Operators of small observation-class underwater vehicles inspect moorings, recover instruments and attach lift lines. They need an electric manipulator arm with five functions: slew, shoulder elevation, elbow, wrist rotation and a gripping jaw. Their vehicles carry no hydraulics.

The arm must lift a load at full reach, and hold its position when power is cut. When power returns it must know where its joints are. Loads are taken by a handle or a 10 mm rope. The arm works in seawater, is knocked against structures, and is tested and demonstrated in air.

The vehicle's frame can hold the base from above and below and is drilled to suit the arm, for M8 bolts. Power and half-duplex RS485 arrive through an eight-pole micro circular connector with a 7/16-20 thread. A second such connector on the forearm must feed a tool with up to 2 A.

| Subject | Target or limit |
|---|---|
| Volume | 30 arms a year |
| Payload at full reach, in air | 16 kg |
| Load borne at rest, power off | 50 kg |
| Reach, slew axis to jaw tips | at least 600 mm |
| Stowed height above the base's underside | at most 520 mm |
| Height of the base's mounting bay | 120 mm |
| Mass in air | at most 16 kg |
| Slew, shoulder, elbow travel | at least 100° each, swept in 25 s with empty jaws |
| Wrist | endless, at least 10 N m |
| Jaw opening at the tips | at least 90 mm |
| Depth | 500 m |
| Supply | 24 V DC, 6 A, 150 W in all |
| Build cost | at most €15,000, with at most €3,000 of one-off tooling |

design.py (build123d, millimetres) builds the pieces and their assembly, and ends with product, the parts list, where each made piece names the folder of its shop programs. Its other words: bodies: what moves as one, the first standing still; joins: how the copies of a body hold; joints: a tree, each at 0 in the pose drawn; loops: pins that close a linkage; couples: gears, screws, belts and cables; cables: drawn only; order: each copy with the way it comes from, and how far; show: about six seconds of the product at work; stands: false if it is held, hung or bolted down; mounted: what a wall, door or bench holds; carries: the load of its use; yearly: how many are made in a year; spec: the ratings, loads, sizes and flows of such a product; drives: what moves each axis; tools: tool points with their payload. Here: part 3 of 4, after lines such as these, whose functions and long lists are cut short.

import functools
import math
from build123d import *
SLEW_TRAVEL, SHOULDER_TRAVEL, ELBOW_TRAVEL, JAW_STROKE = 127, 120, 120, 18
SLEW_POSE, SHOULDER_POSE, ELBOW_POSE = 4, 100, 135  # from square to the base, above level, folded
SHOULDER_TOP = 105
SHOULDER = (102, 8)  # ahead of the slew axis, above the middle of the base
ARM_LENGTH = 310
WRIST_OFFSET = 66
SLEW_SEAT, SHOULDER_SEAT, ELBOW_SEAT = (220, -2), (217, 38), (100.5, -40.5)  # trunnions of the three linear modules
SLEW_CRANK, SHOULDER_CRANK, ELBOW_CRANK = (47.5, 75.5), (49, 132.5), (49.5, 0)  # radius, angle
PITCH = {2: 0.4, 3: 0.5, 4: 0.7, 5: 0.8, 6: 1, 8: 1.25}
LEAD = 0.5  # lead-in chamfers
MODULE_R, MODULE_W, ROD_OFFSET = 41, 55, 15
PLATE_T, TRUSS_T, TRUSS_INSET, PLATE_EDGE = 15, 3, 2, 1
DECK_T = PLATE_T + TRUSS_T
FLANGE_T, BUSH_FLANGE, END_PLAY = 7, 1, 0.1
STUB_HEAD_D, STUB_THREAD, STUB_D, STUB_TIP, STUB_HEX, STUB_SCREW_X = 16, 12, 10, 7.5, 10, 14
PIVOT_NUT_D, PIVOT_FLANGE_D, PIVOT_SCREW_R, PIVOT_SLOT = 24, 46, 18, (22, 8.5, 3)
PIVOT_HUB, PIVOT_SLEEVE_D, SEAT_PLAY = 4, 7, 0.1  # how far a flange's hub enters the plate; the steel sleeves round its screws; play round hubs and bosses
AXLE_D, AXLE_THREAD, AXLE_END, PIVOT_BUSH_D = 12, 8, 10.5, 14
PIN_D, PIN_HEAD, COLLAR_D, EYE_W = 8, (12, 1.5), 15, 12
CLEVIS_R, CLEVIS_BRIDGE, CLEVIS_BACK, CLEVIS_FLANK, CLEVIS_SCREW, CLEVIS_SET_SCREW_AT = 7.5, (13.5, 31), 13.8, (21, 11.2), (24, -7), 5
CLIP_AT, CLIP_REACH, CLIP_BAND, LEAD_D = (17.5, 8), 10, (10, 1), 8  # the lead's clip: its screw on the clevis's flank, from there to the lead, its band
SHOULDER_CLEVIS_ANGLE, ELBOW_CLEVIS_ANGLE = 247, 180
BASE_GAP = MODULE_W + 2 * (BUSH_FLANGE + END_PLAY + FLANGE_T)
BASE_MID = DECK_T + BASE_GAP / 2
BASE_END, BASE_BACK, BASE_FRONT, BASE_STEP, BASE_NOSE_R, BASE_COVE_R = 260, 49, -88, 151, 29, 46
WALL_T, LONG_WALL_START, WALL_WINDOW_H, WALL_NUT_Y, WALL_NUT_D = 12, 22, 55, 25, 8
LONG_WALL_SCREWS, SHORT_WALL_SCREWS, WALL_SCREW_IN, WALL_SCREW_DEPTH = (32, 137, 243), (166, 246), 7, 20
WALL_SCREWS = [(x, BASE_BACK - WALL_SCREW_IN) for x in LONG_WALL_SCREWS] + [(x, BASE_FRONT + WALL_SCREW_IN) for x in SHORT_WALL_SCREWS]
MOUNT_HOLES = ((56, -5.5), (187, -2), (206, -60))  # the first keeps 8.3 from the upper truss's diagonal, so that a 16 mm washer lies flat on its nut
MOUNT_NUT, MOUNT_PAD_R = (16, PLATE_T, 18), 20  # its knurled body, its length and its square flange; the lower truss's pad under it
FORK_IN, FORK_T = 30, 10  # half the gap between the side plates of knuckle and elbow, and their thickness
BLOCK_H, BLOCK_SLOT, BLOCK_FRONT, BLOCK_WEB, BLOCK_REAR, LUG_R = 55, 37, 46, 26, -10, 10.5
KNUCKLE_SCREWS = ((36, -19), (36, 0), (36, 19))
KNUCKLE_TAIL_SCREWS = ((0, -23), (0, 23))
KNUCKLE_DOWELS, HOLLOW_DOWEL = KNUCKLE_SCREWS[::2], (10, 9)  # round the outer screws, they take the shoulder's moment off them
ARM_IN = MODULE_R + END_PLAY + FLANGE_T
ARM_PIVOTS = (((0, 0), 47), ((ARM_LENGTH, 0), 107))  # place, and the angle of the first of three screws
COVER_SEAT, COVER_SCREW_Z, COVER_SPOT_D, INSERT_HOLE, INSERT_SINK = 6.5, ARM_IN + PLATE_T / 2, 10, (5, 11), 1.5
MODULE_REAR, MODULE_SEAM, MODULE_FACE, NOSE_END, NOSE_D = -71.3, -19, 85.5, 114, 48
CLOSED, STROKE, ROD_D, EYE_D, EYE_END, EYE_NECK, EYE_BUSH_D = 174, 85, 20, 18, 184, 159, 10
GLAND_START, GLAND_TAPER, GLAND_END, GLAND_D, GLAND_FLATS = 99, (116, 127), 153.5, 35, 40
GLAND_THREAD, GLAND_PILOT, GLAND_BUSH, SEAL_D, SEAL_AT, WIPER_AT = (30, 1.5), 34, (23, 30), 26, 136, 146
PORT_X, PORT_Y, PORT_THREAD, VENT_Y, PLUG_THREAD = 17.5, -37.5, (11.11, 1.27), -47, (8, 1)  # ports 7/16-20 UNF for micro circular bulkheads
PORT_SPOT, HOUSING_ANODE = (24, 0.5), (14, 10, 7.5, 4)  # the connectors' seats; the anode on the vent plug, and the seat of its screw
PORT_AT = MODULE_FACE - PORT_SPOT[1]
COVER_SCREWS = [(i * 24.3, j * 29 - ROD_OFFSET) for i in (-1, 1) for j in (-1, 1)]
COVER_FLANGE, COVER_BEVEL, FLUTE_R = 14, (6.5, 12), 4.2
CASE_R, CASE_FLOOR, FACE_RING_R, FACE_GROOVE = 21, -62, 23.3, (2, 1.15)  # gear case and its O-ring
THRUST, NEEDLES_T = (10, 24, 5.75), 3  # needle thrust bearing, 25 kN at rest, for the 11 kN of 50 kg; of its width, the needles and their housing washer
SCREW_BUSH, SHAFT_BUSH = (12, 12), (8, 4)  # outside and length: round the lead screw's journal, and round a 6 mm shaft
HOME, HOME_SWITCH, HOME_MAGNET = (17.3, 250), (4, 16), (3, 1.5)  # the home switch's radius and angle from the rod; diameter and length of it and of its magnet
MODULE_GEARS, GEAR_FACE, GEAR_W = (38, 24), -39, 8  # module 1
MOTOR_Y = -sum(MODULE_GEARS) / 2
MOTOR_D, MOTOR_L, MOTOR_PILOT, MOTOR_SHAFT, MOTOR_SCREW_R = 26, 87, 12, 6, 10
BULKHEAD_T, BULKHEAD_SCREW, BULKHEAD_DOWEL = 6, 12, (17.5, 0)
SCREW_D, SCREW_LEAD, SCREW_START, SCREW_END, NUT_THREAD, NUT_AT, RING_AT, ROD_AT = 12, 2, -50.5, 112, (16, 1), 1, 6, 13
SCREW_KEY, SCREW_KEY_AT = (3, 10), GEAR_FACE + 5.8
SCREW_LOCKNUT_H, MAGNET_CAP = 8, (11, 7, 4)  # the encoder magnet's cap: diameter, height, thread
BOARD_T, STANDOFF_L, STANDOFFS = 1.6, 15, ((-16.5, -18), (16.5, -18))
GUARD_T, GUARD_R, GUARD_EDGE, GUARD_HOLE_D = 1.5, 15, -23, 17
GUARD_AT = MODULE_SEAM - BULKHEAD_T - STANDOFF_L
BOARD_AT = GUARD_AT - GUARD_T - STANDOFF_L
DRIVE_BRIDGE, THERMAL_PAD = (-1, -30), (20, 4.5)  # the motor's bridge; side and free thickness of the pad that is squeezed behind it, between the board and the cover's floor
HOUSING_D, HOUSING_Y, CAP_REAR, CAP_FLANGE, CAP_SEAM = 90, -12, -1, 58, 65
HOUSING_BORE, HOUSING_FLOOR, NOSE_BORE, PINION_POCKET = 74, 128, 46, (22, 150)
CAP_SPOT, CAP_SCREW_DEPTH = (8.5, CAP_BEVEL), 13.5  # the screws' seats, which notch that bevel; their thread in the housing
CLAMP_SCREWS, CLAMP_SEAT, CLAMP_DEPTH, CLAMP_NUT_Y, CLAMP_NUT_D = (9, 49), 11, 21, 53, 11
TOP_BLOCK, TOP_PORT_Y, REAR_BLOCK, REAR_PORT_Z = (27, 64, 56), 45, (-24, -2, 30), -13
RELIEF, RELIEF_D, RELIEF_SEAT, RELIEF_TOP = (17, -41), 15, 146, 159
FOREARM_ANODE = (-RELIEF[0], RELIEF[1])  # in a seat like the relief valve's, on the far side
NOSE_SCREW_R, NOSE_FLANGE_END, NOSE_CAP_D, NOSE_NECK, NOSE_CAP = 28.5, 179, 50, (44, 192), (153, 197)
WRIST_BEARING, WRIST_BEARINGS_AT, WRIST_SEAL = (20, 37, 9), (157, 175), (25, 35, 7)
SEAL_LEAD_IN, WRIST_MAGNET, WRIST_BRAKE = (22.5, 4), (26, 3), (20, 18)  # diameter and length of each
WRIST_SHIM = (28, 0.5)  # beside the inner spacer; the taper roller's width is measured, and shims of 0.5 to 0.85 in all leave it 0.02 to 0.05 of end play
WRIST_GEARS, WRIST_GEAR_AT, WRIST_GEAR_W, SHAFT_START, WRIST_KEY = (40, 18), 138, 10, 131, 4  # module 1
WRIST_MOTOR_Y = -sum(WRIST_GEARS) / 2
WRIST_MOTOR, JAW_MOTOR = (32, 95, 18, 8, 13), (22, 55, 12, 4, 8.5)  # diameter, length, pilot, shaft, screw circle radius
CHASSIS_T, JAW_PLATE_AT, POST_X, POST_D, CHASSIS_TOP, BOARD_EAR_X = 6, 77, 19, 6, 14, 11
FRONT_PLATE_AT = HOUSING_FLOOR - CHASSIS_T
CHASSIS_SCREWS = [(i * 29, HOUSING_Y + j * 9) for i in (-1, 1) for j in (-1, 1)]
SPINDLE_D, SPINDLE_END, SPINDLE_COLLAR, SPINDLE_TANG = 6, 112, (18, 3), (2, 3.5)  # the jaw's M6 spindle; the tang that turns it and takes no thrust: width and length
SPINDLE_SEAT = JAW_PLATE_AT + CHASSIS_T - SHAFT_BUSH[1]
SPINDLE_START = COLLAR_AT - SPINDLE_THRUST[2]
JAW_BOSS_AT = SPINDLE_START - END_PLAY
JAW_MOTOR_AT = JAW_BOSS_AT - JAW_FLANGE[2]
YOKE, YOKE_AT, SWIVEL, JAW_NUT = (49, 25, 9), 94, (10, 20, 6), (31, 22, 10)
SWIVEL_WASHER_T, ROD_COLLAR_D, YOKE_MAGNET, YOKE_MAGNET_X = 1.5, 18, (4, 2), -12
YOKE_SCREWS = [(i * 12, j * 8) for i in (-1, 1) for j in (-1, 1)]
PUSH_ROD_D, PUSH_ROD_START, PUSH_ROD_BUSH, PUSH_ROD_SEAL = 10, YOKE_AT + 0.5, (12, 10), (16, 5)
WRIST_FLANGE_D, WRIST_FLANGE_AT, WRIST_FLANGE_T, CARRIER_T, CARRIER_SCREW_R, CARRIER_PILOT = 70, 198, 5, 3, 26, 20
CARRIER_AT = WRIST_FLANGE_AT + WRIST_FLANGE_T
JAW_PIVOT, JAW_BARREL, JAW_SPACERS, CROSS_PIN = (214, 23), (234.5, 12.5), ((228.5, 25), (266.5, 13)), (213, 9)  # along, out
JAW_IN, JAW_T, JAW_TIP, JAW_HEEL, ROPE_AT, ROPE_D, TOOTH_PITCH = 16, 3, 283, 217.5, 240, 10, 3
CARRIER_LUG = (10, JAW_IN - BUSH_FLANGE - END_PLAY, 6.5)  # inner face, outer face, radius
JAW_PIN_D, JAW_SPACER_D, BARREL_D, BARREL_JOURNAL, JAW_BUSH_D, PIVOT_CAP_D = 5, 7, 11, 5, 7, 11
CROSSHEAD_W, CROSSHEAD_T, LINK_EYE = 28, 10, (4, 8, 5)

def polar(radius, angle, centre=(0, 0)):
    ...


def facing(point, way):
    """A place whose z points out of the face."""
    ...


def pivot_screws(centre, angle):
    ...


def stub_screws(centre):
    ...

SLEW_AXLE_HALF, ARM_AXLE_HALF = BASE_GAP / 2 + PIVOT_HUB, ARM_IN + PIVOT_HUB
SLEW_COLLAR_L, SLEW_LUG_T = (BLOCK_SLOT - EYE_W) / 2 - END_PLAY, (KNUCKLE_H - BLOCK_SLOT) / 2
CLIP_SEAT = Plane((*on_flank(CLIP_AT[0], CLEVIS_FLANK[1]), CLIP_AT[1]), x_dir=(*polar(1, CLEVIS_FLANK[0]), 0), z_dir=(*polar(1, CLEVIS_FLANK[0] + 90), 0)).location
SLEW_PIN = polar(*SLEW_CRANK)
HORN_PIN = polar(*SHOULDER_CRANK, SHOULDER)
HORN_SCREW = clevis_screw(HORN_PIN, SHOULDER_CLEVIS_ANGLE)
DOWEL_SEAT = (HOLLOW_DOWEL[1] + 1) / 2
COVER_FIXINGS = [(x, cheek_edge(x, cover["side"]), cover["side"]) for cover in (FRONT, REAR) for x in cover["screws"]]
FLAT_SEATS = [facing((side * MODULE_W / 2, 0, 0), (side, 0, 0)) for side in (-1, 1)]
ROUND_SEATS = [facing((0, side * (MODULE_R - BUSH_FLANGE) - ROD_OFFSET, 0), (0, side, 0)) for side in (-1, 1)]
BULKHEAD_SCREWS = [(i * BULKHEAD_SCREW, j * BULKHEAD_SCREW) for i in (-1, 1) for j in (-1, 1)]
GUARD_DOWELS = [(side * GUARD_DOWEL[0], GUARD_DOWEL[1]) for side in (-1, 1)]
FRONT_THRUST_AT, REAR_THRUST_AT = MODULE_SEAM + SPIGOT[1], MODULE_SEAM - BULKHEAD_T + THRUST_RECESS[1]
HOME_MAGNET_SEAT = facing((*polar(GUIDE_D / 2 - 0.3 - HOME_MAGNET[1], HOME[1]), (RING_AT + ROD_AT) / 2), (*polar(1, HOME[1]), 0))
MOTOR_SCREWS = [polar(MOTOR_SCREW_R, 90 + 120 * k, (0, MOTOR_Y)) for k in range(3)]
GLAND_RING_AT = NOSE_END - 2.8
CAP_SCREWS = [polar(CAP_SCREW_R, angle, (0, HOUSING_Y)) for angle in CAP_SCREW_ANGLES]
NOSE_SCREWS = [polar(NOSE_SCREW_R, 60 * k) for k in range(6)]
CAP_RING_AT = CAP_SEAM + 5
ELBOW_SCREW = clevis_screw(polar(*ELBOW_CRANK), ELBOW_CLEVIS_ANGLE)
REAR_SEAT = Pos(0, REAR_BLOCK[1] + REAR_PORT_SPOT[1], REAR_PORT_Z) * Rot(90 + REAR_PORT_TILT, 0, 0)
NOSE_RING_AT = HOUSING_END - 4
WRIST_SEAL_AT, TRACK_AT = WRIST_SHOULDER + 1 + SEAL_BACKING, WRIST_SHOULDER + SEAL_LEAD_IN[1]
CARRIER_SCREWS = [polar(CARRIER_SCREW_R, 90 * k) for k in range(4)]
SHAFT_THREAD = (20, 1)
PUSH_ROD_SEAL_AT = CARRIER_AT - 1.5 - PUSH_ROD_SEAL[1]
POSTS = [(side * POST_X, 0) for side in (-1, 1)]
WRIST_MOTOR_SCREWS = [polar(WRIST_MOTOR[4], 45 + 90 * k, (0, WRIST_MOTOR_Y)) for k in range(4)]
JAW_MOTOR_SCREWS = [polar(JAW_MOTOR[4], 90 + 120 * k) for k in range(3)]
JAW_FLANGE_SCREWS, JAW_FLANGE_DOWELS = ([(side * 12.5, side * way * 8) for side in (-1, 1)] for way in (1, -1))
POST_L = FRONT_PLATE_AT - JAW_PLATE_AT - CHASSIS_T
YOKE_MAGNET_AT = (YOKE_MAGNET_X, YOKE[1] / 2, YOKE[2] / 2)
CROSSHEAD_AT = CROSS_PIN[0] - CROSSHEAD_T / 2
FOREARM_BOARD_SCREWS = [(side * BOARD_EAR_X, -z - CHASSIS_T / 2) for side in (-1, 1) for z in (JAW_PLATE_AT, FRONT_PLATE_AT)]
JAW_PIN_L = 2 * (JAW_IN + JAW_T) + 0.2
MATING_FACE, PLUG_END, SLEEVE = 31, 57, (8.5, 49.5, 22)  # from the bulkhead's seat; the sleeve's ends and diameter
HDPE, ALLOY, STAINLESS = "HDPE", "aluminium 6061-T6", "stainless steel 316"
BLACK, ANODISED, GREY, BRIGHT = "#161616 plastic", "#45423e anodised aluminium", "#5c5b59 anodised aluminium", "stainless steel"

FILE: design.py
MADE = {
    (HDPE, BLACK): ("Bottom plate", "Top plate", "Long wall", "Short wall", "Cheek", "Front cover", "Rear cover"),
    (ALLOY, "#242424 anodised aluminium"): ("Knuckle block", "Long knuckle plate", "Short knuckle plate"),
    (ALLOY, ANODISED): ("Module body", "Gland", "Rear cap", "Forearm housing", "Nose cap", "Yoke"),
    (ALLOY, GREY): ("Module cover", "Elbow plate"),
    (ALLOY, "aluminium"): ("Bulkhead", "Gear guard", "Wrist motor plate", "Jaw motor plate", "Jaw motor flange", "Inner spacer", "Outer spacer"),
    (STAINLESS, BRIGHT): ("Top truss", "Bottom truss", "Right truss", "Left truss", "Pivot flange", "Slew flange", "Pivot nut", "Slew axle", "Arm axle", "Stub flange", "Slew stub flange", "Stub",
                          "Slew collar", "Clevis", "Rod", "Cross dowel", "Wrist shaft", "Guide post", "Push rod", "Jaw carrier", "Right jaw plate", "Left jaw plate", "Jaw spacer",
                          "Jaw pin", "Pivot cap", "Link barrel", "Crosshead"),
    ("stainless steel 17-4PH", BRIGHT): ("Slew pin", "Arm pin"),  # aged to H1025, 1000 MPa
    ("titanium grade 5", BRIGHT): ("Inner truss",),
    ("alloy steel 42CrMo4", "steel"): ("Screw wheel", "Motor pinion", "Wrist wheel", "Wrist pinion", "Jaw spindle"),
    ("phosphor bronze", "bronze"): ("Jaw nut", "Guide ring"),
    ("FR4", "green"): ("Drive board", "Forearm board"),
}
PIECES = {name: {"folder": name.lower().replace(" ", "_"), "material": material, "finish": finish} for (material, finish), names in MADE.items() for name in names}


def thread(male, d, pitch, start, end):
    """start and end are points, or heights on the piece's own axis."""
    point = lambda p: list(p) if isinstance(p, tuple) else [0, 0, p]
    return {"male": male, "d": d, "pitch": pitch, "from": point(start), "to": point(end)}


def bought(name, what, finish=BRIGHT, material=None, grams=None, threads=None):
    PIECES[name] = {key: value for key, value in dict(bought=what, finish=finish, material=material, grams=grams, threads=threads).items() if value}


for name, threads in {
    "Pivot nut": [thread(False, AXLE_THREAD, 1.25, PIVOT_HUB, DECK_T - PIVOT_SLOT[2])],
    "Slew axle": [thread(True, AXLE_THREAD, 1.25, side * (SLEW_AXLE_HALF + 2.65), side * (SLEW_AXLE_HALF + AXLE_END)) for side in (-1, 1)],
    "Arm axle": [thread(True, AXLE_THREAD, 1.25, side * (ARM_AXLE_HALF + 2.65), side * (ARM_AXLE_HALF + AXLE_END)) for side in (-1, 1)],
    "Stub": [thread(True, STUB_THREAD, 1, 0.2 - FLANGE_T, -1.6)],
    "Stub flange": [thread(False, STUB_THREAD, 1, -FLANGE_T, 0)],
    "Slew stub flange": [thread(False, STUB_THREAD, 1, -FLANGE_T, 0)],
    "Gland": [thread(True, *GLAND_THREAD, GLAND_START, NOSE_END - 8.5)],
    "Module body": [thread(False, *GLAND_THREAD, GLAND_START - 1, NOSE_END - 6)],
    "Jaw spindle": [thread(True, SPINDLE_D, PITCH[SPINDLE_D], JAW_PLATE_AT + CHASSIS_T, SPINDLE_END)],
    "Jaw nut": [thread(False, SPINDLE_D, PITCH[SPINDLE_D], -JAW_NUT[2], 0)],
}.items():
    PIECES[name]["threads"] = threads

for kind, standard, sizes in (("Cap screw", "ISO4762", "M2x6 M3x6 M3x10 M3x12 M3x20 M4x8 M4x12 M4x16 M4x75 M5x8 M5x16 M5x30 M6x16"), ("Flush screw", "ISO10642", "M3x10 M3x12 M3x16 M4x10 M4x16 M4x20 M4x25 M4x35 M6x25"),
                              ("Set screw", "ISO4026", "M3x4 M4x4"), ("Nut", "ISO4032", "M4"), ("Washer", "ISO7089", "M4"), ("Dowel", "ISO2338", "3x10")):
    for size in sizes.split():
        bought(f"{kind} {size}", f"{standard} {size}", material=STAINLESS)
for size in ("31x1.5", "42x1.5", "70x1.5"):
    bought(f"O-ring {size}", f"ORING {size}", "black rubber", "rubber NBR")
bought("Cover O-ring", "O-ring 64x1.5 NBR", "black rubber", "rubber NBR")
bought("Rod seal", "U-cup rod seal 20x26x4.5, polyurethane, 250 bar", "black rubber", "TPU")
bought("Rod wiper", "wiper seal 20x26x3.5, polyurethane", "black rubber", "TPU")
bought("Shaft seal", "rotary shaft seal 25x35x7, spring-loaded, 80 bar", "black rubber", "rubber FKM")
bought("Push rod seal", "U-cup rod seal 10x16x4.5, polyurethane, 250 bar", "black rubber", "TPU")
for name, size in (("Trunnion bush", "flanged 10x12x8"), ("Pivot bush", "flanged 12x14x10"), ("Slew bush", "flanged 16x18x10"), ("Eye bush", "8x10x12"), ("Push rod bush", "10x12x10"), ("Jaw bush", "flanged 5x7x4")):
    bought(name, f"underwater polymer plain bush {size}, 140 MPa at rest", "black plastic", "PPS-GF40")
bought("Gland bush", "wrapped bronze bush 20x23x30", "bronze", "phosphor bronze")
bought("Swivel washer", "thrust washer 10x20x1.5, PTFE on steel, 250 MPa at rest", "steel", "steel C45")
bought("Pinion bush", "sintered bronze bush 8x10x6", "bronze", "sintered bronze")
for name, size in (("Screw bush", "10x12x12"), ("Shaft bush", "6x8x4")):
    bought(name, f"wrapped bronze bush {size}, PTFE-lined", "bronze", "phosphor bronze")
bought("Wrist shim", "shim ring DIN 988 20x28x0.5", "steel", "steel C45")
bought("Home switch", "Hall switch for a cylinder's 4 mm round slot, 4x16, 3 mT, 3 to 24 V, open drain, on three wires", "black plastic", "PA6")
bought("Home magnet", "MAGNET 3x1.5", "steel")
bought("Link pin", "grooved pin 4x28, A4", material=STAINLESS)
bought("Pivot sleeve", "knurled compression limiter 4.3x7x15, A4", material=STAINLESS)
bought("Hollow dowel", "hollow dowel 6.6x10x9, A4", material=STAINLESS)
bought("Washer M5", "small washer ISO 7092 M5, A4", material=STAINLESS)
bought("Lead clip", "P-clip for an 8 mm cable, A4 with a rubber liner", material=STAINLESS)
bought("Encoder magnet", "diametric encoder magnet 6x2.5, NdFeB N35, in a brass cap M8x1", "brass", "brass C360", threads=[thread(False, 8, 1, 0, MAGNET_CAP[2])])
bought("Thermal pad", "soft silicone thermal gap pad 20x20x4.5, 5 W/mK, insulating, self-adhesive on one face", "grey plastic", "silicone", 6)
bought("Wrist magnet", "diametric ring magnet 20x26x3", "steel", "steel C45")
bought("Yoke magnet", "MAGNET 4x2", "steel")
bought("Screw locknut", "prevailing-torque locknut DIN 985 M8x1", "steel", "steel C45", threads=[thread(False, 8, 1, 0, SCREW_LOCKNUT_H)])
bought("Cover insert", "INSERT M4x8", "brass")
bought("Wall insert", "knurled threaded insert M4, 8x10", "brass", "brass C360", threads=[thread(False, 4, 0.7, 0, 10)])
for name, finish in (("Mount nut", BRIGHT), ("Top mount nut", "blackened steel")):
    bought(name, "knurled square-flange insert nut M8, 16x15", finish, STAINLESS, threads=[thread(False, 8, 1.25, -MOUNT_NUT[1], 1.5)])
bought("Wall dowel", "cross dowel nut M4, 8x10", "blackened steel", STAINLESS, threads=[thread(False, 4, 0.7, (0, -WALL_NUT_D / 2, 0), (0, WALL_NUT_D / 2, 0))])
bought("Anode", "zinc disc anode 30x8", "zinc", "zinc")
bought("Housing anode", "zinc anode 14x10, counterbored for M4", "zinc", "zinc")
bought("Standoff", "hexagon standoff M3x15, male and female", "brass", "brass C360", threads=[thread(True, 3, 0.5, 0, -5), thread(False, 3, 0.5, STANDOFF_L, STANDOFF_L - 7)])
bought("Screw key", "parallel key DIN 6885 A 3x3x10", "steel", "steel C45")
bought("Wrist key", "parallel key DIN 6885 A 4x4x16", "steel", "steel C45")
bought("Locknut", "self-locking bearing locknut KM4, M20x1", "steel", "steel C45", threads=[thread(False, *SHAFT_THREAD, 0, 6)])
bought("Bore circlip", "circlip DIN 472 37x1.5", "blackened steel", "spring steel")
PIECES["Bore circlip"]["flexible"] = True
for name, grams in (("Wrist cone", 36), ("Wrist cup", 20)):
    bought(name, "taper roller bearing 32904, 20x37x12", "steel", "bearing steel 100Cr6", grams)
for name, what, grams in (("Thrust", "needle thrust bearing AXK 1024 with washers AS 1024 and LS 1024, 10x24x5.75", 14), ("Spindle", "needle thrust bearing AXK 0619 with two washers AS 0619, 6x19x4", 6),
                          ("Wrist", "ball bearing 6904, 20x37x9", 36)):
    bought(f"{name} inner ring", what, "steel", "bearing steel 100Cr6", round(0.3 * grams))
    bought(f"{name} outer ring", what, "steel", "bearing steel 100Cr6", round(0.7 * grams))
LEAD_SCREW = "lead screw Tr12x2 with bronze screw-in nut, its end machined for a 10 mm fixed bearing"
bought("Lead screw", LEAD_SCREW, "steel", "steel C45", 115, [thread(True, 8, 1, SCREW_START, GEAR_FACE + LEAD)])
bought("Lead nut", LEAD_SCREW, "bronze", "phosphor bronze", 25, [thread(True, *NUT_THREAD, RING_AT, ROD_AT + 12)])
MOTOR_FACE = {"Module": [(x, y - MOTOR_Y) for x, y in MOTOR_SCREWS], "Wrist": [(x, y - WRIST_MOTOR_Y) for x, y in WRIST_MOTOR_SCREWS], "Jaw": JAW_MOTOR_SCREWS}
for name, what, grams, d in (("Module", "brushless gear motor 26 mm, 24 V 80 W, 13.6 mN m/A, 60 mN m rated, 16800 rpm, planetary 86:1 for 4.5 N m and 6.2 briefly, Hall sensors", 240, 3),
                             ("Wrist", "brushless gear motor 32 mm, 24 V 25 W, planetary 360:1, Hall sensors, power-off brake 0.1 N m with a 6 V coil", 415, 3),
                             ("Jaw", "brushless gear motor 22 mm, 24 V 15 W, planetary 44:1, 4 mm shaft with a tang, Hall sensors", 110, 2)):
    bought(f"{name} motor", what, "steel", "steel C45", grams, [thread(False, d, PITCH[d], (x, y, 0), (x, y, -5.5)) for x, y in MOTOR_FACE[name]])
    bought(f"{name} motor shaft", what, "steel", "steel C45")
bought("Vent plug", "vacuum test plug M8x1 with O-ring, tapped M4", material=STAINLESS, threads=[thread(True, *PLUG_THREAD, 0, -9), thread(False, 4, PITCH[4], 1, -7.5)])
bought("Relief valve", "pressure relief valve M8x1 with O-ring", "#cdb48c plastic", "titanium grade 2", threads=[thread(True, *PLUG_THREAD, 0, -8)])
for kind, code in (("Input", "M"), ("Output", "F")):
    bought(f"{kind} connector", f"micro circular bulkhead connector MCBH8{code}, 8 poles 5 A, 7/16-20 with O-ring, anodised aluminium body, 22 AWG tails", "#2a2a2a plastic", ALLOY, 24,
           [thread(True, *PORT_THREAD, 0, -10), thread(True, 16, 1.41, 8, 14)])
bought("Female plug", "micro circular inline plug MCIL8F on its lead", "black rubber", "rubber CR", 12)
bought("Short plug", "micro circular inline plug MCIL8F on its lead, with a short overmould", "black rubber", "rubber CR", 11)
bought("Male plug", "micro circular inline plug MCIL8M on its lead", "black rubber", "rubber CR", 12)
bought("Dummy plug", "micro circular dummy plug MCDC8M", "black rubber", "rubber CR", 20)

for name, what in (("Locking sleeve", "locking sleeve MCDLS-F, plain"), ("Fluted sleeve", "locking sleeve MCDLS-F, fluted"), ("Short sleeve", "locking sleeve for a micro circular connector, short")):
    bought(name, what, "#d8322a plastic", "acetal (POM)", threads=[thread(False, 16, 1.41, SLEEVE[0], 14)])
bought("Eye bolt", "eye bolt DIN 444 M4x30", "bronze", "phosphor bronze", threads=[thread(True, 4, 0.7, (12, 0, 0), (30, 0, 0))])

# ---- Frames of the links
KNUCKLE = Pos(0, 0, BASE_MID) * Rot(0, 0, -90 - SLEW_POSE)
KNUCKLE_SIDE = KNUCKLE * Rot(90, 0, 0)
ARM = KNUCKLE_SIDE * Pos(*SHOULDER) * Rot(0, 0, SHOULDER_POSE)
ELBOW = ARM * Pos(ARM_LENGTH, 0) * Rot(0, 0, -ELBOW_POSE)
FOREARM = ELBOW * Pos(0, WRIST_OFFSET) * Rot(0, 90, 0)
FLIP = Rot(180, 0, 0)


def spot(frame, *point):
    return (frame * Pos(*point)).position


def way_of(frame, way=(0, 0, 1)):
    return spot(frame, *way) - frame.position


def listed(vector):
    return [round(v, 5) for v in vector]


# Each linear module: the body that carries it, the one that it pushes, its trunnion, its rod pin and their direction
MODULES = {
    "slew": ("base", "knuckle", Vector(*SLEW_SEAT, BASE_MID), spot(KNUCKLE, *SLEW_PIN), Vector(0, 0, 1)),
    "shoulder": ("upper arm", "knuckle", spot(ARM, *SHOULDER_SEAT, -ROD_OFFSET), spot(KNUCKLE_SIDE, *HORN_PIN, -ROD_OFFSET), way_of(ARM)),
    "elbow": ("upper arm", "forearm", spot(ARM, *ELBOW_SEAT, -ROD_OFFSET), spot(ELBOW, *polar(*ELBOW_CRANK), -ROD_OFFSET), way_of(ARM)),
}
MODULE_FRAME = {name: Plane(seat, x_dir=axis if name == "slew" else (eye - seat).cross(axis), z_dir=eye - seat).location for name, (_, _, seat, eye, axis) in MODULES.items()}
ROD_OUT = {name: (eye - seat).length - CLOSED for name, (_, _, seat, eye, _) in MODULES.items()}
INPUT_SIDE = {"slew": -1, "shoulder": 1, "elbow": -1}

# ---- Places of all copies, in the order in which they go together; every screw and nut in metal is set with thread locker,
# except the vent plugs and the anodes' screws, whose threads are masked from the anodising and carry the anodes' current.
# Screws, nuts, gears and bearings in the dry housings are packed with a lithium grease with MoS2 (NLGI 2)
PLACES, BODIES, JOINS, COUPLES, ORDER = {}, {"base": []}, [], [], []


def place(piece, body, where):
    PLACES.setdefault(piece, []).append(where)
    name = f"{piece}-{len(PLACES[piece])}"
    BODIES.setdefault(body, []).append(name)
    return name


def step(steps, names, way, travel):
    if not steps:
        steps.append({"put": names})
    else:
        steps.append({"put": names, "from": listed(way), "travel": travel})


def put(steps, piece, body, where, way=(0, 0, 1), travel=40, join=None):
    """One copy, or a list of like ones that come from the same side; way is in the copy's own axes."""
    many = where if isinstance(where, list) else [where]
    names = [place(piece, body, w) for w in many]
    step(steps, names, way_of(many[0], way), travel)
    JOINS.extend([name, *join] for name in names if join)
    return names if isinstance(where, list) else names[0]


def pair(steps, pieces, bodies, places, way=(0, 0, 1), travel=40):
    """The fixed and the moving part of a bought unit."""
    names = [place(*copy) for copy in zip(pieces, bodies, places)]
    step(steps, names, way_of(places[0], way), travel)
    return names


def group(name):
    ORDER.append({"group": name, "steps": []})
    return ORDER[-1]["steps"]


def heads(frame, z, points, way=1):
    return [frame * facing((x, y, z), (0, 0, way)) for x, y in points]


def bearing(steps, kind, bodies, where, way, travel):
    return pair(steps, (f"{kind} inner ring", f"{kind} outer ring"), bodies, (where, where), way, travel)


def plug_in(steps, body, port, connector, plug, sleeve="Locking sleeve"):
    put(steps, plug, body, port, travel=20, join=(connector, "press"))
    put(steps, sleeve, body, port, travel=60)


def housing_anode(steps, body, seat):
    put(steps, "Housing anode", body, seat)
    put(steps, "Cap screw M4x16", body, seat * Pos(0, 0, HOUSING_ANODE[1] - HOUSING_ANODE[3]))


def linear_module(name):
    """Gearmotor, spur pair, lead screw and rod in a dry housing."""
    frame, case, rod, screw, motor = MODULE_FRAME[name], f"{name} module", f"{name} rod", f"{name} screw", f"{name} motor"
    out, eye_turn, back = frame * Pos(0, 0, ROD_OUT[name]), Rot(0, 0, 0 if name == "slew" else 90), (0, 0, -1)

    steps = group(f"{name} spindle")
    tube = put(steps, "Rod", rod, out * eye_turn)
    put(steps, "Eye bush", rod, out * eye_turn * facing((-EYE_W / 2, 0, CLOSED), (1, 0, 0)), join=(tube, "press"))
    ring = put(steps, "Guide ring", rod, out, back, 10)
    put(steps, "Home magnet", rod, out * HOME_MAGNET_SEAT, travel=10, join=(ring, "glue"))
    lead_screw, nut = pair(steps, ("Lead screw", "Lead nut"), (screw, rod), (frame, out), back, 115)
    JOINS.append([nut, tube, "glue"])  # thread locker, since the screw's torque turns it both ways
    bearing(steps, "Thrust", (screw, case), frame * Pos(0, 0, FRONT_THRUST_AT), back, 55)

    steps = group(f"{name} guard")
    guard = put(steps, "Gear guard", case, frame)
    put(steps, "Shaft bush", case, frame * Pos(0, MOTOR_Y, GUARD_AT - SHAFT_BUSH[1]), travel=25, join=(guard, "press"))

    steps = group(f"{name} motor plate")
    plate = put(steps, "Bulkhead", case, frame)
    put(steps, "Screw bush", case, frame * Pos(0, 0, (FRONT_THRUST_AT + REAR_THRUST_AT - SCREW_BUSH[1]) / 2), travel=15, join=(plate, "press"))
    put(steps, "Dowel 3x10", case, heads(frame, MODULE_SEAM - 1, GUARD_DOWELS, -1), travel=15, join=(plate, "press"))
    seat = frame * Pos(0, MOTOR_Y, MODULE_SEAM) * Rot(0, 180, 0)
    gearmotor = pair(steps, ("Module motor", "Module motor shaft"), (case, motor), (seat, seat * Rot(0, 0, 180)), back, 30)
    put(steps, "Flush screw M3x10", case, heads(frame, MODULE_SEAM - BULKHEAD_T, MOTOR_SCREWS, -1), travel=20)
    hub = frame * Pos(0, MOTOR_Y, GEAR_FACE)
    pinion = put(steps, "Motor pinion", motor, hub, back, 20)
    put(steps, "Set screw M3x4", motor, hub * facing((0, MOTOR_SHAFT / 2 + 4, GEAR_W + 2.75), (0, 1, 0)), travel=8)

    steps = group(f"{name} gland")
    gland = put(steps, "Gland", case, frame)
    put(steps, "Gland bush", case, frame * Pos(0, 0, GLAND_START), back, join=(gland, "press"))
    put(steps, "Rod seal", case, frame * Pos(0, 0, SEAL_AT), travel=25)
    put(steps, "Rod wiper", case, frame * Pos(0, 0, WIPER_AT), travel=15)
    put(steps, "O-ring 31x1.5", case, frame * Pos(0, 0, GLAND_RING_AT), back, 20)

    steps = group(f"{name} cover")
    cover = put(steps, "Module cover", case, frame)
    put(steps, "Thermal pad", case, frame * Pos(*DRIVE_BRIDGE, CASE_FLOOR), travel=50, join=(cover, "glue"))
    put(steps, "Cover O-ring", case, frame * Pos(0, 0, MODULE_SEAM - FACE_GROOVE[1] / 2), travel=10)

    steps = group(case)
    body = put(steps, "Module body", case, frame)
    for seat in FLAT_SEATS if name == "slew" else ROUND_SEATS:
        put(steps, "Trunnion bush", case, frame * seat, travel=15, join=(body, "press"))
    put(steps, "Dowel 3x10", case, heads(frame, MODULE_SEAM + 6.5, [BULKHEAD_DOWEL], -1), travel=15, join=(body, "press"))
    put(steps, "Home switch", case, heads(frame, ROD_AT, [polar(*HOME)], -1), travel=40, join=(body, "glue"))
    # The connectors are screwed in with their tails loose; these come out of the open bay and only then get their plugs
    ports = [frame * Pos(side * INPUT_SIDE[name] * PORT_X, PORT_Y, PORT_AT) for side in (1, -1)]
    connectors = [put(steps, f"{kind} connector", case, port, travel=30) for kind, port in zip(("Input", "Output"), ports)]
    step(steps, [f"@{name} spindle"], way_of(frame, back), 225)
    step(steps, [f"@{name} gland"], way_of(frame), 105)
    step(steps, [f"@{name} motor plate"], way_of(frame, back), 110)
    put(steps, "Cap screw M4x16", case, heads(frame, MODULE_SEAM - BULKHEAD_T, BULKHEAD_SCREWS, -1))
    bearing(steps, "Thrust", (screw, case), frame * Pos(0, 0, REAR_THRUST_AT) * FLIP, (0, 0, 1), 35)
    put(steps, "Screw key", screw, frame * Pos(THRUST[0] / 2 - 1.8, 0, SCREW_KEY_AT), (1, 0, 0), 6)
    wheel = put(steps, "Screw wheel", screw, frame * Pos(0, 0, GEAR_FACE), back, 30)
    # The locknut is drawn up with 1 N m, which takes the play out of the thrust bearings, and the magnet's cap is jammed against it
    put(steps, "Screw locknut", screw, frame * Pos(0, 0, GEAR_FACE) * FLIP, travel=10)
    put(steps, "Encoder magnet", screw, frame * Pos(0, 0, GEAR_FACE - SCREW_LOCKNUT_H) * FLIP, travel=10)
    put(steps, "Standoff", case, heads(frame, MODULE_SEAM - BULKHEAD_T, STANDOFFS, -1), travel=30)
    step(steps, [f"@{name} guard"], way_of(frame, back), 35)
    put(steps, "Standoff", case, heads(frame, GUARD_AT - GUARD_T, STANDOFFS, -1), travel=30)
    # The three looms and the home switch are plugged in as the board is offered up, and their slack is pushed back into the bay
    put(steps, "Drive board", case, frame * Pos(0, 0, BOARD_AT - BOARD_T), back, 10)
    put(steps, "Cap screw M3x6", case, heads(frame, BOARD_AT - BOARD_T, STANDOFFS, -1), travel=10)
    step(steps, [f"@{name} cover"], way_of(frame, back), 50)
    put(steps, "Cap screw M3x20", case, heads(frame, MODULE_SEAM - COVER_FLANGE, COVER_SCREWS, -1), travel=60)
    put(steps, "Vent plug", case, frame * Pos(0, VENT_Y, MODULE_FACE), travel=20)
    housing_anode(steps, case, frame * Pos(0, VENT_Y, MODULE_FACE + 4))
    inlet = ("Short plug", "Short sleeve") if name == "shoulder" else ("Female plug",)
    for port, connector, plug in zip(ports, connectors, (inlet, ("Male plug",))):
        plug_in(steps, case, port, connector, *plug)
    COUPLES.extend([{"follows": screw, "drive": rod, "ratio": -360 / SCREW_LEAD, "between": [lead_screw, nut], "unit": True},
                    {"follows": motor, "drive": screw, "ratio": -MODULE_GEARS[0] / MODULE_GEARS[1], "between": [pinion, wheel]}])
    return gearmotor


GEARMOTORS = {name: linear_module(name) for name in MODULES}


def forearm_module():
    """A gearmotor turns the hollow wrist shaft; another draws the push rod through it."""
    frame, back = FOREARM, (0, 0, -1)
    at = lambda z: frame * Pos(0, 0, z)

    steps = group("nose")
    nose = put(steps, "Nose cap", "forearm", frame)
    put(steps, "Shaft seal", "forearm", at(WRIST_SEAL_AT), travel=15, join=(nose, "press"))
    rings = [pair(steps, ("Wrist cone", "Wrist cup"), ("wrist", "forearm"), [at(WRIST_BEARINGS_AT[1])] * 2, back, 40)]
    put(steps, "Wrist shim", "wrist", at(WRIST_BEARINGS_AT[1] - WRIST_SHIM[1]), back)
    for piece, body in (("Outer spacer", "forearm"), ("Inner spacer", "wrist")):
        put(steps, piece, body, at(WRIST_BEARINGS_AT[0] + WRIST_BEARING[2]), back)
    rings.append(bearing(steps, "Wrist", ("wrist", "forearm"), at(WRIST_BEARINGS_AT[0]), back, 20))
    put(steps, "Bore circlip", "forearm", at(WRIST_BEARINGS_AT[0] - 1.5), back, 10)
    put(steps, "O-ring 42x1.5", "forearm", at(NOSE_RING_AT), back, 25)

    steps = group("jaw slide")
    yoke = put(steps, "Yoke", "yoke", at(YOKE_AT))
    put(steps, "Yoke magnet", "yoke", at(YOKE_AT) * facing(YOKE_MAGNET_AT, (0, 1, 0)) * Pos(0, 0, -YOKE_MAGNET[1]), travel=10, join=(yoke, "glue"))
    put(steps, "Swivel washer", "yoke", at(YOKE_AT + SWIVEL[2] - SWIVEL_WASHER_T), back, 15)
    put(steps, "Push rod", "push rod", frame, back, 125)
    put(steps, "Swivel washer", "yoke", at(YOKE_AT), back, 10)
    nut = put(steps, "Jaw nut", "yoke", at(YOKE_AT), back, 10)
    put(steps, "Flush screw M3x16", "yoke", heads(frame, YOKE_AT - JAW_NUT[2], YOKE_SCREWS, -1), travel=20)

    steps = group("jaw gearmotor")
    put(steps, "Jaw motor flange", "forearm", frame)
    jaw_motor = pair(steps, ("Jaw motor", "Jaw motor shaft"), ("forearm", "jaw spindle"), [at(JAW_MOTOR_AT)] * 2, back, 15)
    put(steps, "Cap screw M2x6", "forearm", heads(frame, JAW_BOSS_AT - 2.2, JAW_MOTOR_SCREWS), travel=15)

    steps = group("jaw drive")
    plate = put(steps, "Jaw motor plate", "forearm", frame)
    put(steps, "Shaft bush", "forearm", at(SPINDLE_SEAT), travel=10, join=(plate, "press"))
    put(steps, "Dowel 3x10", "forearm", heads(frame, JAW_BOSS_AT + 6.5, JAW_FLANGE_DOWELS, -1), travel=15, join=(plate, "press"))
    bearing(steps, "Spindle", ("jaw spindle", "forearm"), at(SPINDLE_SEAT) * FLIP, (0, 0, 1), 20)
    spindle = put(steps, "Jaw spindle", "jaw spindle", frame, back, 55)
    bearing(steps, "Spindle", ("jaw spindle", "forearm"), at(SPINDLE_START), back, 10)
    step(steps, ["@jaw gearmotor"], way_of(frame, back), 15)
    put(steps, "Cap screw M3x10", "forearm", heads(frame, JAW_MOTOR_AT, JAW_FLANGE_SCREWS, -1), travel=20)
    step(steps, ["@jaw slide"], way_of(frame), 35)
    put(steps, "Guide post", "forearm", heads(frame, FRONT_PLATE_AT - POST_L / 2, POSTS))
    put(steps, "Cap screw M3x12", "forearm", heads(frame, JAW_PLATE_AT, POSTS, -1), travel=20)

    steps = group("chassis")
    put(steps, "Wrist motor plate", "forearm", frame)
    seat = frame * Pos(0, WRIST_MOTOR_Y, FRONT_PLATE_AT)
    wrist_motor = pair(steps, ("Wrist motor", "Wrist motor shaft"), ("forearm", "wrist motor"), (seat, seat), back, 35)
    put(steps, "Flush screw M3x10", "forearm", heads(frame, HOUSING_FLOOR, WRIST_MOTOR_SCREWS), travel=20)
    hub = frame * Pos(0, WRIST_MOTOR_Y, WRIST_GEAR_AT + WRIST_GEAR_W) * FLIP
    pinion = put(steps, "Wrist pinion", "wrist motor", hub, back, 25)
    put(steps, "Set screw M3x4", "wrist motor", hub * facing((0, WRIST_MOTOR[3] / 2 + 4, WRIST_GEAR_W + 4), (0, 1, 0)), travel=8)
    step(steps, ["@jaw drive"], way_of(frame, back), 130)
    put(steps, "Flush screw M3x12", "forearm", heads(frame, HOUSING_FLOOR, POSTS), travel=20)
    deck = frame * Pos(0, CHASSIS_TOP, 0) * Rot(-90, 0, 0)
    put(steps, "Forearm board", "forearm", deck, travel=10)
    put(steps, "Cap screw M3x6", "forearm", heads(deck, BOARD_T, FOREARM_BOARD_SCREWS), travel=10)

    # Both connectors go into the loose cap, and their tails then get their plugs. The input's is plugged in with the cap 60 off its seat, the spare port's at 25; the slack folds into the cavity
    steps = group("rear cap")
    put(steps, "Rear cap", "forearm", frame)
    put(steps, "O-ring 70x1.5", "forearm", frame * Pos(0, HOUSING_Y, CAP_RING_AT), travel=15)
    inlet, spare = (put(steps, f"{kind} connector", "forearm", port, travel=55) for kind, port in (("Input", REAR_PORT), ("Output", TOP_PORT)))

    steps = group("dummy plug")
    dummy = put(steps, "Dummy plug", "forearm", TOP_PORT)
    put(steps, "Fluted sleeve", "forearm", TOP_PORT, travel=135)

    steps = group("forearm module")
    housing = put(steps, "Forearm housing", "forearm", frame)
    put(steps, "Pinion bush", "forearm", frame * Pos(0, WRIST_MOTOR_Y, PINION_POCKET[1]), back, 95, (housing, "press"))
    put(steps, "Relief valve", "forearm", frame * Pos(*RELIEF, RELIEF_SEAT))
    housing_anode(steps, "forearm", frame * Pos(*FOREARM_ANODE, RELIEF_SEAT))
    step(steps, ["@nose"], way_of(frame), 30)
    put(steps, "Cap screw M3x12", "forearm", heads(frame, NOSE_FLANGE_END, NOSE_SCREWS))
    shaft = put(steps, "Wrist shaft", "wrist", frame, travel=75)
    JOINS.extend(join for inner, outer in rings for join in ([inner, shaft, "press"], [outer, nose, "press"]))
    put(steps, "Push rod bush", "wrist", at(PUSH_ROD_SEAL_AT - PUSH_ROD_BUSH[1]), travel=25, join=(shaft, "press"))
    put(steps, "Push rod bush", "wrist", at(SHAFT_START), back, 80, (shaft, "press"))
    put(steps, "Push rod seal", "wrist", at(PUSH_ROD_SEAL_AT), travel=15)
    wheel = put(steps, "Wrist wheel", "wrist", at(WRIST_GEAR_AT), back, 100)
    put(steps, "Wrist key", "wrist", frame * Pos(WRIST_BEARING[0] / 2 - 2.5, 0, WRIST_BEARINGS_AT[0] - 9.5), back, 100)
    locknut = put(steps, "Locknut", "wrist", at(WRIST_GEAR_AT - 6), back, 80)
    put(steps, "Wrist magnet", "wrist", at(WRIST_GEAR_AT - 6 - WRIST_MAGNET[1]), back, 80, (locknut, "glue"))
    step(steps, ["@chassis"], way_of(frame, back), 160)
    put(steps, "Cap screw M4x12", "forearm", heads(frame, FRONT_PLATE_AT, CHASSIS_SCREWS, -1), travel=70)
    step(steps, ["@rear cap"], way_of(frame, back), 75)
    put(steps, "Cap screw M4x75", "forearm", heads(frame, CAP_REAR + CAP_SPOT[1], CAP_SCREWS, -1), travel=80)
    plug_in(steps, "forearm", REAR_PORT, inlet, "Short plug", "Short sleeve")
    JOINS.append([dummy, spare, "press"])
    step(steps, ["@dummy plug"], way_of(TOP_PORT), 32)
    COUPLES.extend([{"follows": "wrist motor", "drive": "wrist", "ratio": -WRIST_GEARS[0] / WRIST_GEARS[1], "between": [pinion, wheel]},
                    {"follows": "jaw spindle", "drive": "yoke", "ratio": -360, "between": [spindle, nut]}])
    return steps, wrist_motor, jaw_motor


REAR_PORT = FOREARM * REAR_SEAT
TOP_PORT = FOREARM * Pos(0, TOP_PORT_Y, TOP_BLOCK[1])
JAW_FRAME = {name: FOREARM * Rot(0, 0, turn) * Rot(0, -90, 0) for name, turn in (("upper", 0), ("lower", 180))}
LINK_ANGLE = math.degrees(math.atan2(JAW_BARREL[1] - CROSS_PIN[1], JAW_BARREL[0] - CROSS_PIN[0]))


def jaw(name):
    """Two plates on spacers, round the barrel by which its link pulls it."""
    frame, body = JAW_FRAME[name], f"{name} jaw"
    barrel = frame * Pos(*JAW_BARREL) * Rot(0, 0, LINK_ANGLE)
    steps = group(f"{name} link")
    put(steps, "Eye bolt", f"{name} link", frame * Pos(*CROSS_PIN) * Rot(0, 0, LINK_ANGLE))
    put(steps, "Nut M4", f"{name} link", barrel * facing((1 - BARREL_D / 2, 0, 0), (-1, 0, 0)), (0, 0, -1), 20)
    sides = ((-1, "Left jaw plate"), (1, "Right jaw plate"))
    for side, piece in sides:
        steps = group(f"{name} {piece.lower()}")
        plate = put(steps, piece, body, frame * Pos(0, 0, side * (JAW_IN + JAW_T / 2) - JAW_T / 2))
        put(steps, "Jaw bush", body, frame * facing((*JAW_BARREL, side * JAW_IN), (0, 0, -side)), travel=10, join=(plate, "press"))
    steps = group(body)
    for side, piece in sides:
        step(steps, [f"@{name} {piece.lower()}"], way_of(frame), 10)
        if side < 0:
            put(steps, "Jaw spacer", body, heads(frame, 0, JAW_SPACERS), travel=10)
            put(steps, "Link barrel", f"{name} link", barrel, travel=10)
        put(steps, "Flush screw M4x10", body, heads(frame, side * (JAW_IN + JAW_T), JAW_SPACERS, side), travel=15)
    step(steps, [f"@{name} link"], way_of(barrel, (-1, 0, 0)), 20)
    put(steps, "Nut M4", f"{name} link", barrel * facing((BARREL_D / 2 - 1, 0, 0), (1, 0, 0)), travel=6)


for name in JAW_FRAME:
    jaw(name)
steps, GEARMOTORS["wrist"], GEARMOTORS["jaw"] = forearm_module()
carrier = put(steps, "Jaw carrier", "wrist", FOREARM, travel=20)
for frame in JAW_FRAME.values():
    for side in (-1, 1):
        put(steps, "Jaw bush", "wrist", frame * facing((*JAW_PIVOT, side * CARRIER_LUG[1]), (0, 0, side)), travel=25, join=(carrier, "press"))
put(steps, "Cap screw M5x8", "wrist", heads(FOREARM, CARRIER_AT + CARRIER_T, CARRIER_SCREWS), travel=20)
crosshead = put(steps, "Crosshead", "push rod", FOREARM * Pos(0, 0, CROSS_PIN[0]), travel=20)
put(steps, "Cap screw M6x16", "push rod", FOREARM * Pos(0, 0, CROSSHEAD_AT + CROSSHEAD_T), travel=25)
for name, frame in JAW_FRAME.items():
    step(steps, [f"@{name} jaw"], way_of(frame, (1, 0.2, 0)), 40)
    put(steps, "Link pin", "push rod", frame * Pos(*CROSS_PIN, -CROSSHEAD_W / 2), join=(crosshead, "press"))
    put(steps, "Jaw pin", f"{name} jaw", frame * Pos(*JAW_PIVOT), travel=45)
    for side in (-1, 1):
        cap = frame * facing((*JAW_PIVOT, side * JAW_PIN_L / 2), (0, 0, side))
        put(steps, "Pivot cap", f"{name} jaw", cap, travel=10)
        put(steps, "Flush screw M3x10", f"{name} jaw", cap * Pos(0, 0, 3), travel=15)
ELBOW_CLEVIS = ELBOW * Pos(*polar(*ELBOW_CRANK)) * Rot(0, 0, ELBOW_CLEVIS_ANGLE)
for side in (-1, 1):
    if side > 0:
        put(steps, "Clevis", "forearm", ELBOW_CLEVIS, travel=70)
    under = ELBOW * Pos(0, 0, side * (FORK_IN + FORK_T / 2) - FORK_T / 2)
    plate = put(steps, "Elbow plate", "forearm", under, (0, 0, side), 20)
    put(steps, "Pivot bush", "forearm", ELBOW * facing((0, 0, side * (FORK_IN + FORK_T)), (0, 0, side)), travel=15, join=(plate, "press"))
    put(steps, "Cross dowel", "forearm", [under * Pos(x, CLAMP_NUT_Y) for x in CLAMP_SCREWS], (0, 0, side), 15)
    seats = [under * facing((x, WRIST_OFFSET + CLAMP_SEAT, FORK_T / 2), (0, 1, 0)) for x in CLAMP_SCREWS]
    put(steps, "Washer M5", "forearm", seats, travel=20)
    put(steps, "Cap screw M5x30", "forearm", [seat * Pos(0, 0, 1) for seat in seats], travel=45)
for side in (-1, 1):
    put(steps, "Flush screw M4x16", "forearm", heads(ELBOW, side * (FORK_IN + FORK_T), [ELBOW_SCREW], side), travel=20)


def deck(name, body, frame, side, gap, plate, skin, pivots, seats, flanges=("Slew flange", "Slew stub flange"), backing=None):
    """A plate with its trusses and flanges, on that side of the frame's plane."""
    steps = group(name)
    inner, outer, outward = side * gap, side * (gap + DECK_T), Pos() if side > 0 else FLIP
    copy = put(steps, plate, body, frame * Pos(0, 0, side * (gap + PLATE_T / 2) - PLATE_T / 2))
    put(steps, "Pivot sleeve", body, heads(frame, inner, [p for pivot in pivots for p in pivot_screws(*pivot)], side), travel=20, join=(copy, "press"))
    put(steps, skin, body, frame * Pos(0, 0, outer - (side > 0) * TRUSS_T), (0, 0, side), 10)
    if backing:
        put(steps, backing, body, frame * Pos(0, 0, inner - (side > 0) * TRUSS_T), (0, 0, -side), 10)
    for centre, angle in pivots:
        put(steps, flanges[0], body, frame * Pos(*centre, inner) * Rot(0, 0, angle) * outward, (0, 0, -1), 15)
        put(steps, "Flush screw M4x25", body, heads(frame, outer, pivot_screws(centre, angle), side), travel=30)
    for centre in seats:
        put(steps, flanges[1], body, frame * Pos(*centre, inner) * outward, (0, 0, -1), 25)
        put(steps, "Flush screw M4x16", body, heads(frame, outer, stub_screws(centre), side), travel=30)
    return steps, copy


BASE = Pos(0, 0, BASE_MID)
steps, plate = deck("lower deck", "base", BASE, -1, BASE_GAP / 2, "Bottom plate", "Bottom truss", [((0, 0), 0)], [SLEW_SEAT])
put(steps, "Mount nut", "base", heads(Pos(), DECK_T, MOUNT_HOLES), travel=20, join=(plate, "press"))
for piece, frame, screws, out in (("Long wall", Pos(0, BASE_BACK, BASE_MID) * Rot(90, 0, 0), LONG_WALL_SCREWS, 1), ("Short wall", Pos(0, BASE_FRONT, BASE_MID) * Rot(-90, 0, 0), SHORT_WALL_SCREWS, -1)):
    copy = put(steps, piece, "base", frame, (0, out, 0), 10)
    put(steps, "Wall dowel", "base", [frame * Pos(x, side * WALL_NUT_Y, WALL_SCREW_IN) for x in screws for side in (-1, 1)], (0, 0, -1), 15)
put(steps, "Wall insert", "base", [frame * Pos(x, 0, 0) for x in SHORT_WALL_SCREWS], (0, 0, -1), 15, (copy, "press"))
put(steps, "Flush screw M4x35", "base", heads(Pos(), 0, WALL_SCREWS, -1))
steps, plate = deck("upper deck", "base", BASE, 1, BASE_GAP / 2, "Top plate", "Top truss", [((0, 0), 0)], [SLEW_SEAT])
put(steps, "Top mount nut", "base", heads(BASE, BASE_GAP / 2, MOUNT_HOLES, -1), travel=20, join=(plate, "press"))
for name, side, skin in (("right cheek", 1, "Right truss"), ("left cheek", -1, "Left truss")):
    steps, cheek = deck(name, "upper arm", ARM, side, ARM_IN, "Cheek", skin, ARM_PIVOTS, [SHOULDER_SEAT, ELBOW_SEAT], ("Pivot flange", "Stub flange"), "Inner truss")
    for x, y, way in COVER_FIXINGS:
        put(steps, "Cover insert", "upper arm", ARM * facing((x, y - way * INSERT_SINK, side * COVER_SCREW_Z), (0, way, 0)), travel=15, join=(cheek, "press"))


def rod_pin(steps, body, clevis):
    put(steps, "Arm pin", body, clevis, (0, 0, -1), 110)
    put(steps, "Set screw M4x4", body, clevis * facing((0, PIN_D / 2 + 4, CLEVIS_SET_SCREW_AT), (0, 1, 0)), travel=30)


SHOULDER_CLEVIS = KNUCKLE_SIDE * Pos(*HORN_PIN) * Rot(0, 0, SHOULDER_CLEVIS_ANGLE)
steps = group("knuckle")
block = put(steps, "Knuckle block", "knuckle", KNUCKLE)
SLEW_EYE = KNUCKLE * Pos(*SLEW_PIN) * Rot(0, 0, 190)
for side, turn in ((1, FLIP), (-1, Pos())):
    put(steps, "Slew collar", "knuckle", SLEW_EYE * Pos(0, 0, side * BLOCK_SLOT / 2) * turn, (0, 0, -1), 30, (block, "press"))
for side, piece in ((1, "Long knuckle plate"), (-1, "Short knuckle plate")):
    if side < 0:
        put(steps, "Clevis", "knuckle", SHOULDER_CLEVIS, (0, 0, -1), 30)
    put(steps, "Slew bush", "knuckle", KNUCKLE * facing((0, 0, side * BLOCK_H / 2), (0, 0, side)), travel=15, join=(block, "press"))
    put(steps, "Hollow dowel", "knuckle", heads(KNUCKLE_SIDE, side * (FORK_IN - DOWEL_SEAT), KNUCKLE_DOWELS, side), travel=15)
    plate = put(steps, piece, "knuckle", KNUCKLE_SIDE * Pos(0, 0, side * (FORK_IN + FORK_T / 2) - FORK_T / 2), (0, 0, side), 30)
    put(steps, "Flush screw M6x25", "knuckle", heads(KNUCKLE_SIDE, side * (FORK_IN + FORK_T), KNUCKLE_SCREWS, side), travel=30)
    put(steps, "Flush screw M4x16", "knuckle", heads(KNUCKLE_SIDE, side * (FORK_IN + FORK_T), [HORN_SCREW], side), travel=20)
    put(steps, "Pivot bush", "knuckle", KNUCKLE_SIDE * facing((*SHOULDER, side * (FORK_IN + FORK_T)), (0, 0, side)), travel=15, join=(plate, "press"))
put(steps, "Flush screw M4x20", "knuckle", heads(KNUCKLE_SIDE, FORK_IN + FORK_T, KNUCKLE_TAIL_SCREWS), travel=25)
anode = KNUCKLE * facing((BLOCK_FRONT, 0, 0), (1, 0, 0))
put(steps, "Anode", "knuckle", anode)
put(steps, "Cap screw M5x16", "knuckle", anode * Pos(0, 0, 8), travel=20)
CLIP = SHOULDER_CLEVIS * CLIP_SEAT
put(steps, "Lead clip", "knuckle", CLIP, travel=20)
put(steps, "Cap screw M4x8", "knuckle", CLIP * Pos(0, 0, CLIP_BAND[1]), travel=20)
step(steps, ["@slew module"], way_of(MODULE_FRAME["slew"], (0, 0, -1)), 40)
put(steps, "Slew pin", "knuckle", SLEW_EYE, (0, 0, -1), 70)
put(steps, "Set screw M4x4", "knuckle", [SLEW_EYE * facing((PIN_D / 2 + 4, 0, side * (BLOCK_SLOT - SLEW_COLLAR_L) / 2), (1, 0, 0)) for side in (-1, 1)], travel=90)

up, right = Vector(0, 0, 1), way_of(ARM)
ORDER.append({"put": ["@lower deck"]})
step(ORDER, ["@knuckle"], up, 100)
put(ORDER, "Slew axle", "base", BASE, travel=100)
step(ORDER, ["@upper deck"], up, 30)
put(ORDER, "Flush screw M4x35", "base", heads(BASE, BASE_MID, WALL_SCREWS))
for side in (-1, 1):
    put(ORDER, "Pivot nut", "base", BASE * facing((0, 0, side * BASE_GAP / 2), (0, 0, side)), travel=25)
    put(ORDER, "Stub", "base", BASE * facing((*SLEW_SEAT, side * BASE_GAP / 2), (0, 0, side)))
step(ORDER, ["@shoulder module"], way_of(MODULE_FRAME["shoulder"], (0, 0, -1)), 40)
rod_pin(ORDER, "knuckle", SHOULDER_CLEVIS)
put(ORDER, "Arm axle", "upper arm", ARM, travel=110)
for side, name in ((1, "right cheek"), (-1, "left cheek")):
    step(ORDER, [f"@{name}"], right * side, 25)
    if side > 0:
        step(ORDER, ["@elbow module"], -right, 100)
        step(ORDER, ["@forearm module"], way_of(ELBOW, (0, 1, 0)), 120)
        rod_pin(ORDER, "forearm", ELBOW_CLEVIS)
        put(ORDER, "Arm axle", "upper arm", ARM * Pos(ARM_LENGTH, 0), (0, 0, -1), 125)
    put(ORDER, "Pivot nut", "upper arm", [ARM * Pos(*centre, side * ARM_IN) * (Pos() if side > 0 else FLIP) for centre, _ in ARM_PIVOTS], travel=25)
    put(ORDER, "Stub", "upper arm", heads(ARM, side * ARM_IN, [SHOULDER_SEAT, ELBOW_SEAT], side))
for piece, side, way in (("Front cover", -1, (-1, -1, 0)), ("Rear cover", 1, (0.7, 1, 0))):
    put(ORDER, piece, "upper arm", ARM, Vector(way).normalized(), 90)
    seats = [ARM * facing((x, y + side * COVER_SEAT, z), (0, side, 0)) for x, y, way in COVER_FIXINGS if way == side for z in (-COVER_SCREW_Z, COVER_SCREW_Z)]
    put(ORDER, "Washer M4", "upper arm", seats, travel=30)
    put(ORDER, "Cap screw M4x16", "upper arm", [seat * Pos(0, 0, 0.8) for seat in seats])


# ---- Motion
def hinge(name, on, moves, frame, way=(0, 0, 1), **more):
    return {"name": name, "type": "hinge", "on": on, "moves": moves, "at": listed(frame.position), "axis": listed(way_of(frame, way)), **more}


def slide(name, on, moves, frame, low, high):
    return {**hinge(name, on, moves, frame, range=[round(low, 2), round(high, 2)]), "type": "slide"}


JOINTS = [
    hinge("slew", "base", "knuckle", KNUCKLE, range=[SLEW_POSE - SLEW_TRAVEL, SLEW_POSE]),
    hinge("shoulder", "knuckle", "upper arm", ARM, range=[SHOULDER_TOP - SHOULDER_POSE - SHOULDER_TRAVEL, SHOULDER_TOP - SHOULDER_POSE]),
    hinge("elbow", "upper arm", "forearm", ELBOW, range=[0, ELBOW_TRAVEL]),
    hinge("wrist", "forearm", "wrist", FOREARM * Pos(0, 0, WRIST_BEARINGS_AT[1])),
    slide("jaw", "wrist", "push rod", FOREARM * Pos(0, 0, PUSH_ROD_SEAL_AT), 0, JAW_STROKE),
    slide("yoke", "forearm", "yoke", FOREARM * Pos(0, 0, YOKE_AT), 0, JAW_STROKE),
    hinge("jaw spindle", "forearm", "jaw spindle", FOREARM * Pos(0, 0, JAW_PLATE_AT)),
    hinge("wrist motor", "forearm", "wrist motor", FOREARM * Pos(0, WRIST_MOTOR_Y, FRONT_PLATE_AT)),
]
LOOPS = [{"between": ["yoke", "push rod"], "at": listed(spot(FOREARM, 0, 0, YOKE_AT + SWIVEL[2] / 2)), "axis": listed(way_of(FOREARM))}]
for name, frame in JAW_FRAME.items():
    JOINTS += [hinge(f"{name} jaw", "wrist", f"{name} jaw", frame * Pos(*JAW_PIVOT)), hinge(f"{name} link", "push rod", f"{name} link", frame * Pos(*CROSS_PIN))]
    LOOPS.append({"between": [f"{name} link", f"{name} jaw"], "at": listed(spot(frame, *JAW_BARREL)), "axis": listed(way_of(frame))})

for name, (carrier, pushed, seat, eye, axis) in MODULES.items():
    frame = MODULE_FRAME[name]
    JOINTS += [hinge(f"{name} module", carrier, f"{name} module", Pos(seat), tuple(axis)), slide(f"{name} rod", f"{name} module", f"{name} rod", frame * Pos(0, 0, SEAL_AT), -ROD_OUT[name], STROKE - ROD_OUT[name]),
               hinge(f"{name} screw", f"{name} module", f"{name} screw", frame * Pos(0, 0, MODULE_SEAM)), hinge(f"{name} motor", f"{name} module", f"{name} motor", frame * Pos(0, MOTOR_Y, MODULE_SEAM))]
    LOOPS.append({"between": [f"{name} rod", pushed], "at": listed(eye), "axis": listed(axis)})

# ---- Electrics
# Rail: 24 V, 6 A at most, from the vehicle through its fused switch, which is the stop and cuts all drives; a bus timeout halts the motors as well.
# Each board limits what it draws: 1.6 A for a linear module and 1.2 A for the forearm, 6 A in all. What a tool on the spare port draws, 2 A at most, the bus takes off those limits.
# The lead carries 24 V on three poles, the return on three and RS485 on two: vehicle, slew, shoulder, elbow, forearm, spare port. Each of a connector's eight tails has a 3 A contact of its own on the board.
# Each board makes 3.3 V, 0.1 A, for its controller, bus transceiver, position sensors and the motors' Hall sensors.
# Slew, shoulder and elbow motors, 6 A in a phase at most: the 8 A three-phase bridge of each Drive board, by one loom with the Hall leads. A thermal pad takes its heat into the cover.
# Wrist motor, 1.8 A in a phase at most, and jaw motor, 1.2 A: the two bridges of the Forearm board, by a loom each.
# The four screws lock themselves. The wrist has a power-off brake, 6 V 0.4 A, which a current chopper on the Forearm board lifts on any supply from 9 to 24 V, through the motor's loom, while the bridge is on.
# Every axis knows its place at power-up, and is kept off its ends by it. An angle sensor on each Drive board faces the magnet on the lead screw; it has 77 mT there and works in 40 to 100.
# The screw's 42.5 turns are counted into an FRAM at every quarter turn, and the count holds while the power is off, since the screw can't be driven back.
# A home switch, 3.3 V by its own lead and socket, is the inner limit switch and checks the count; a module whose count is lost creeps to it at 1 A.
# Two 3D Hall sensors on the Forearm board read the ring magnet on the wrist shaft and the magnet in the jaw's yoke.
LAST_LEAD_D = 6  # 8 x 0.25 mm2 in PUR, for the tight bend at the elbow: it feeds only the forearm and its spare port, 3.2 A on three cores
TAILS_D, LOOM_D, THIN_LOOM_D = 4.5, 4, 3.5  # bundles of loose wires: a connector's eight of 1.3 mm, a module motor's, a forearm motor's
HOME_WIRE_D = 0.7  # a home switch has three: supply, ground and output


def cable(d, *stations):
    """Each station: a body, a frame on it, and a point and heading in that frame."""
    through = [[body, listed(spot(frame, *point)), listed(way_of(frame, way).normalized())] for body, frame, point, way in stations]
    return {"d": d, "finish": "black rubber" if d in (LEAD_D, LAST_LEAD_D) else "grey plastic", "through": through}


def run(body, frame, *stations):
    return [(body, frame, *station) for station in stations]


def plug_end(name, side, way, end=PLUG_END):
    """side: 1 for a module's input, -1 for its output; way: 1 leaving it, -1 arriving."""
    return f"{name} module", MODULE_FRAME[name], (side * INPUT_SIDE[name] * PORT_X, PORT_Y, PORT_AT + end), (0, 0, way)
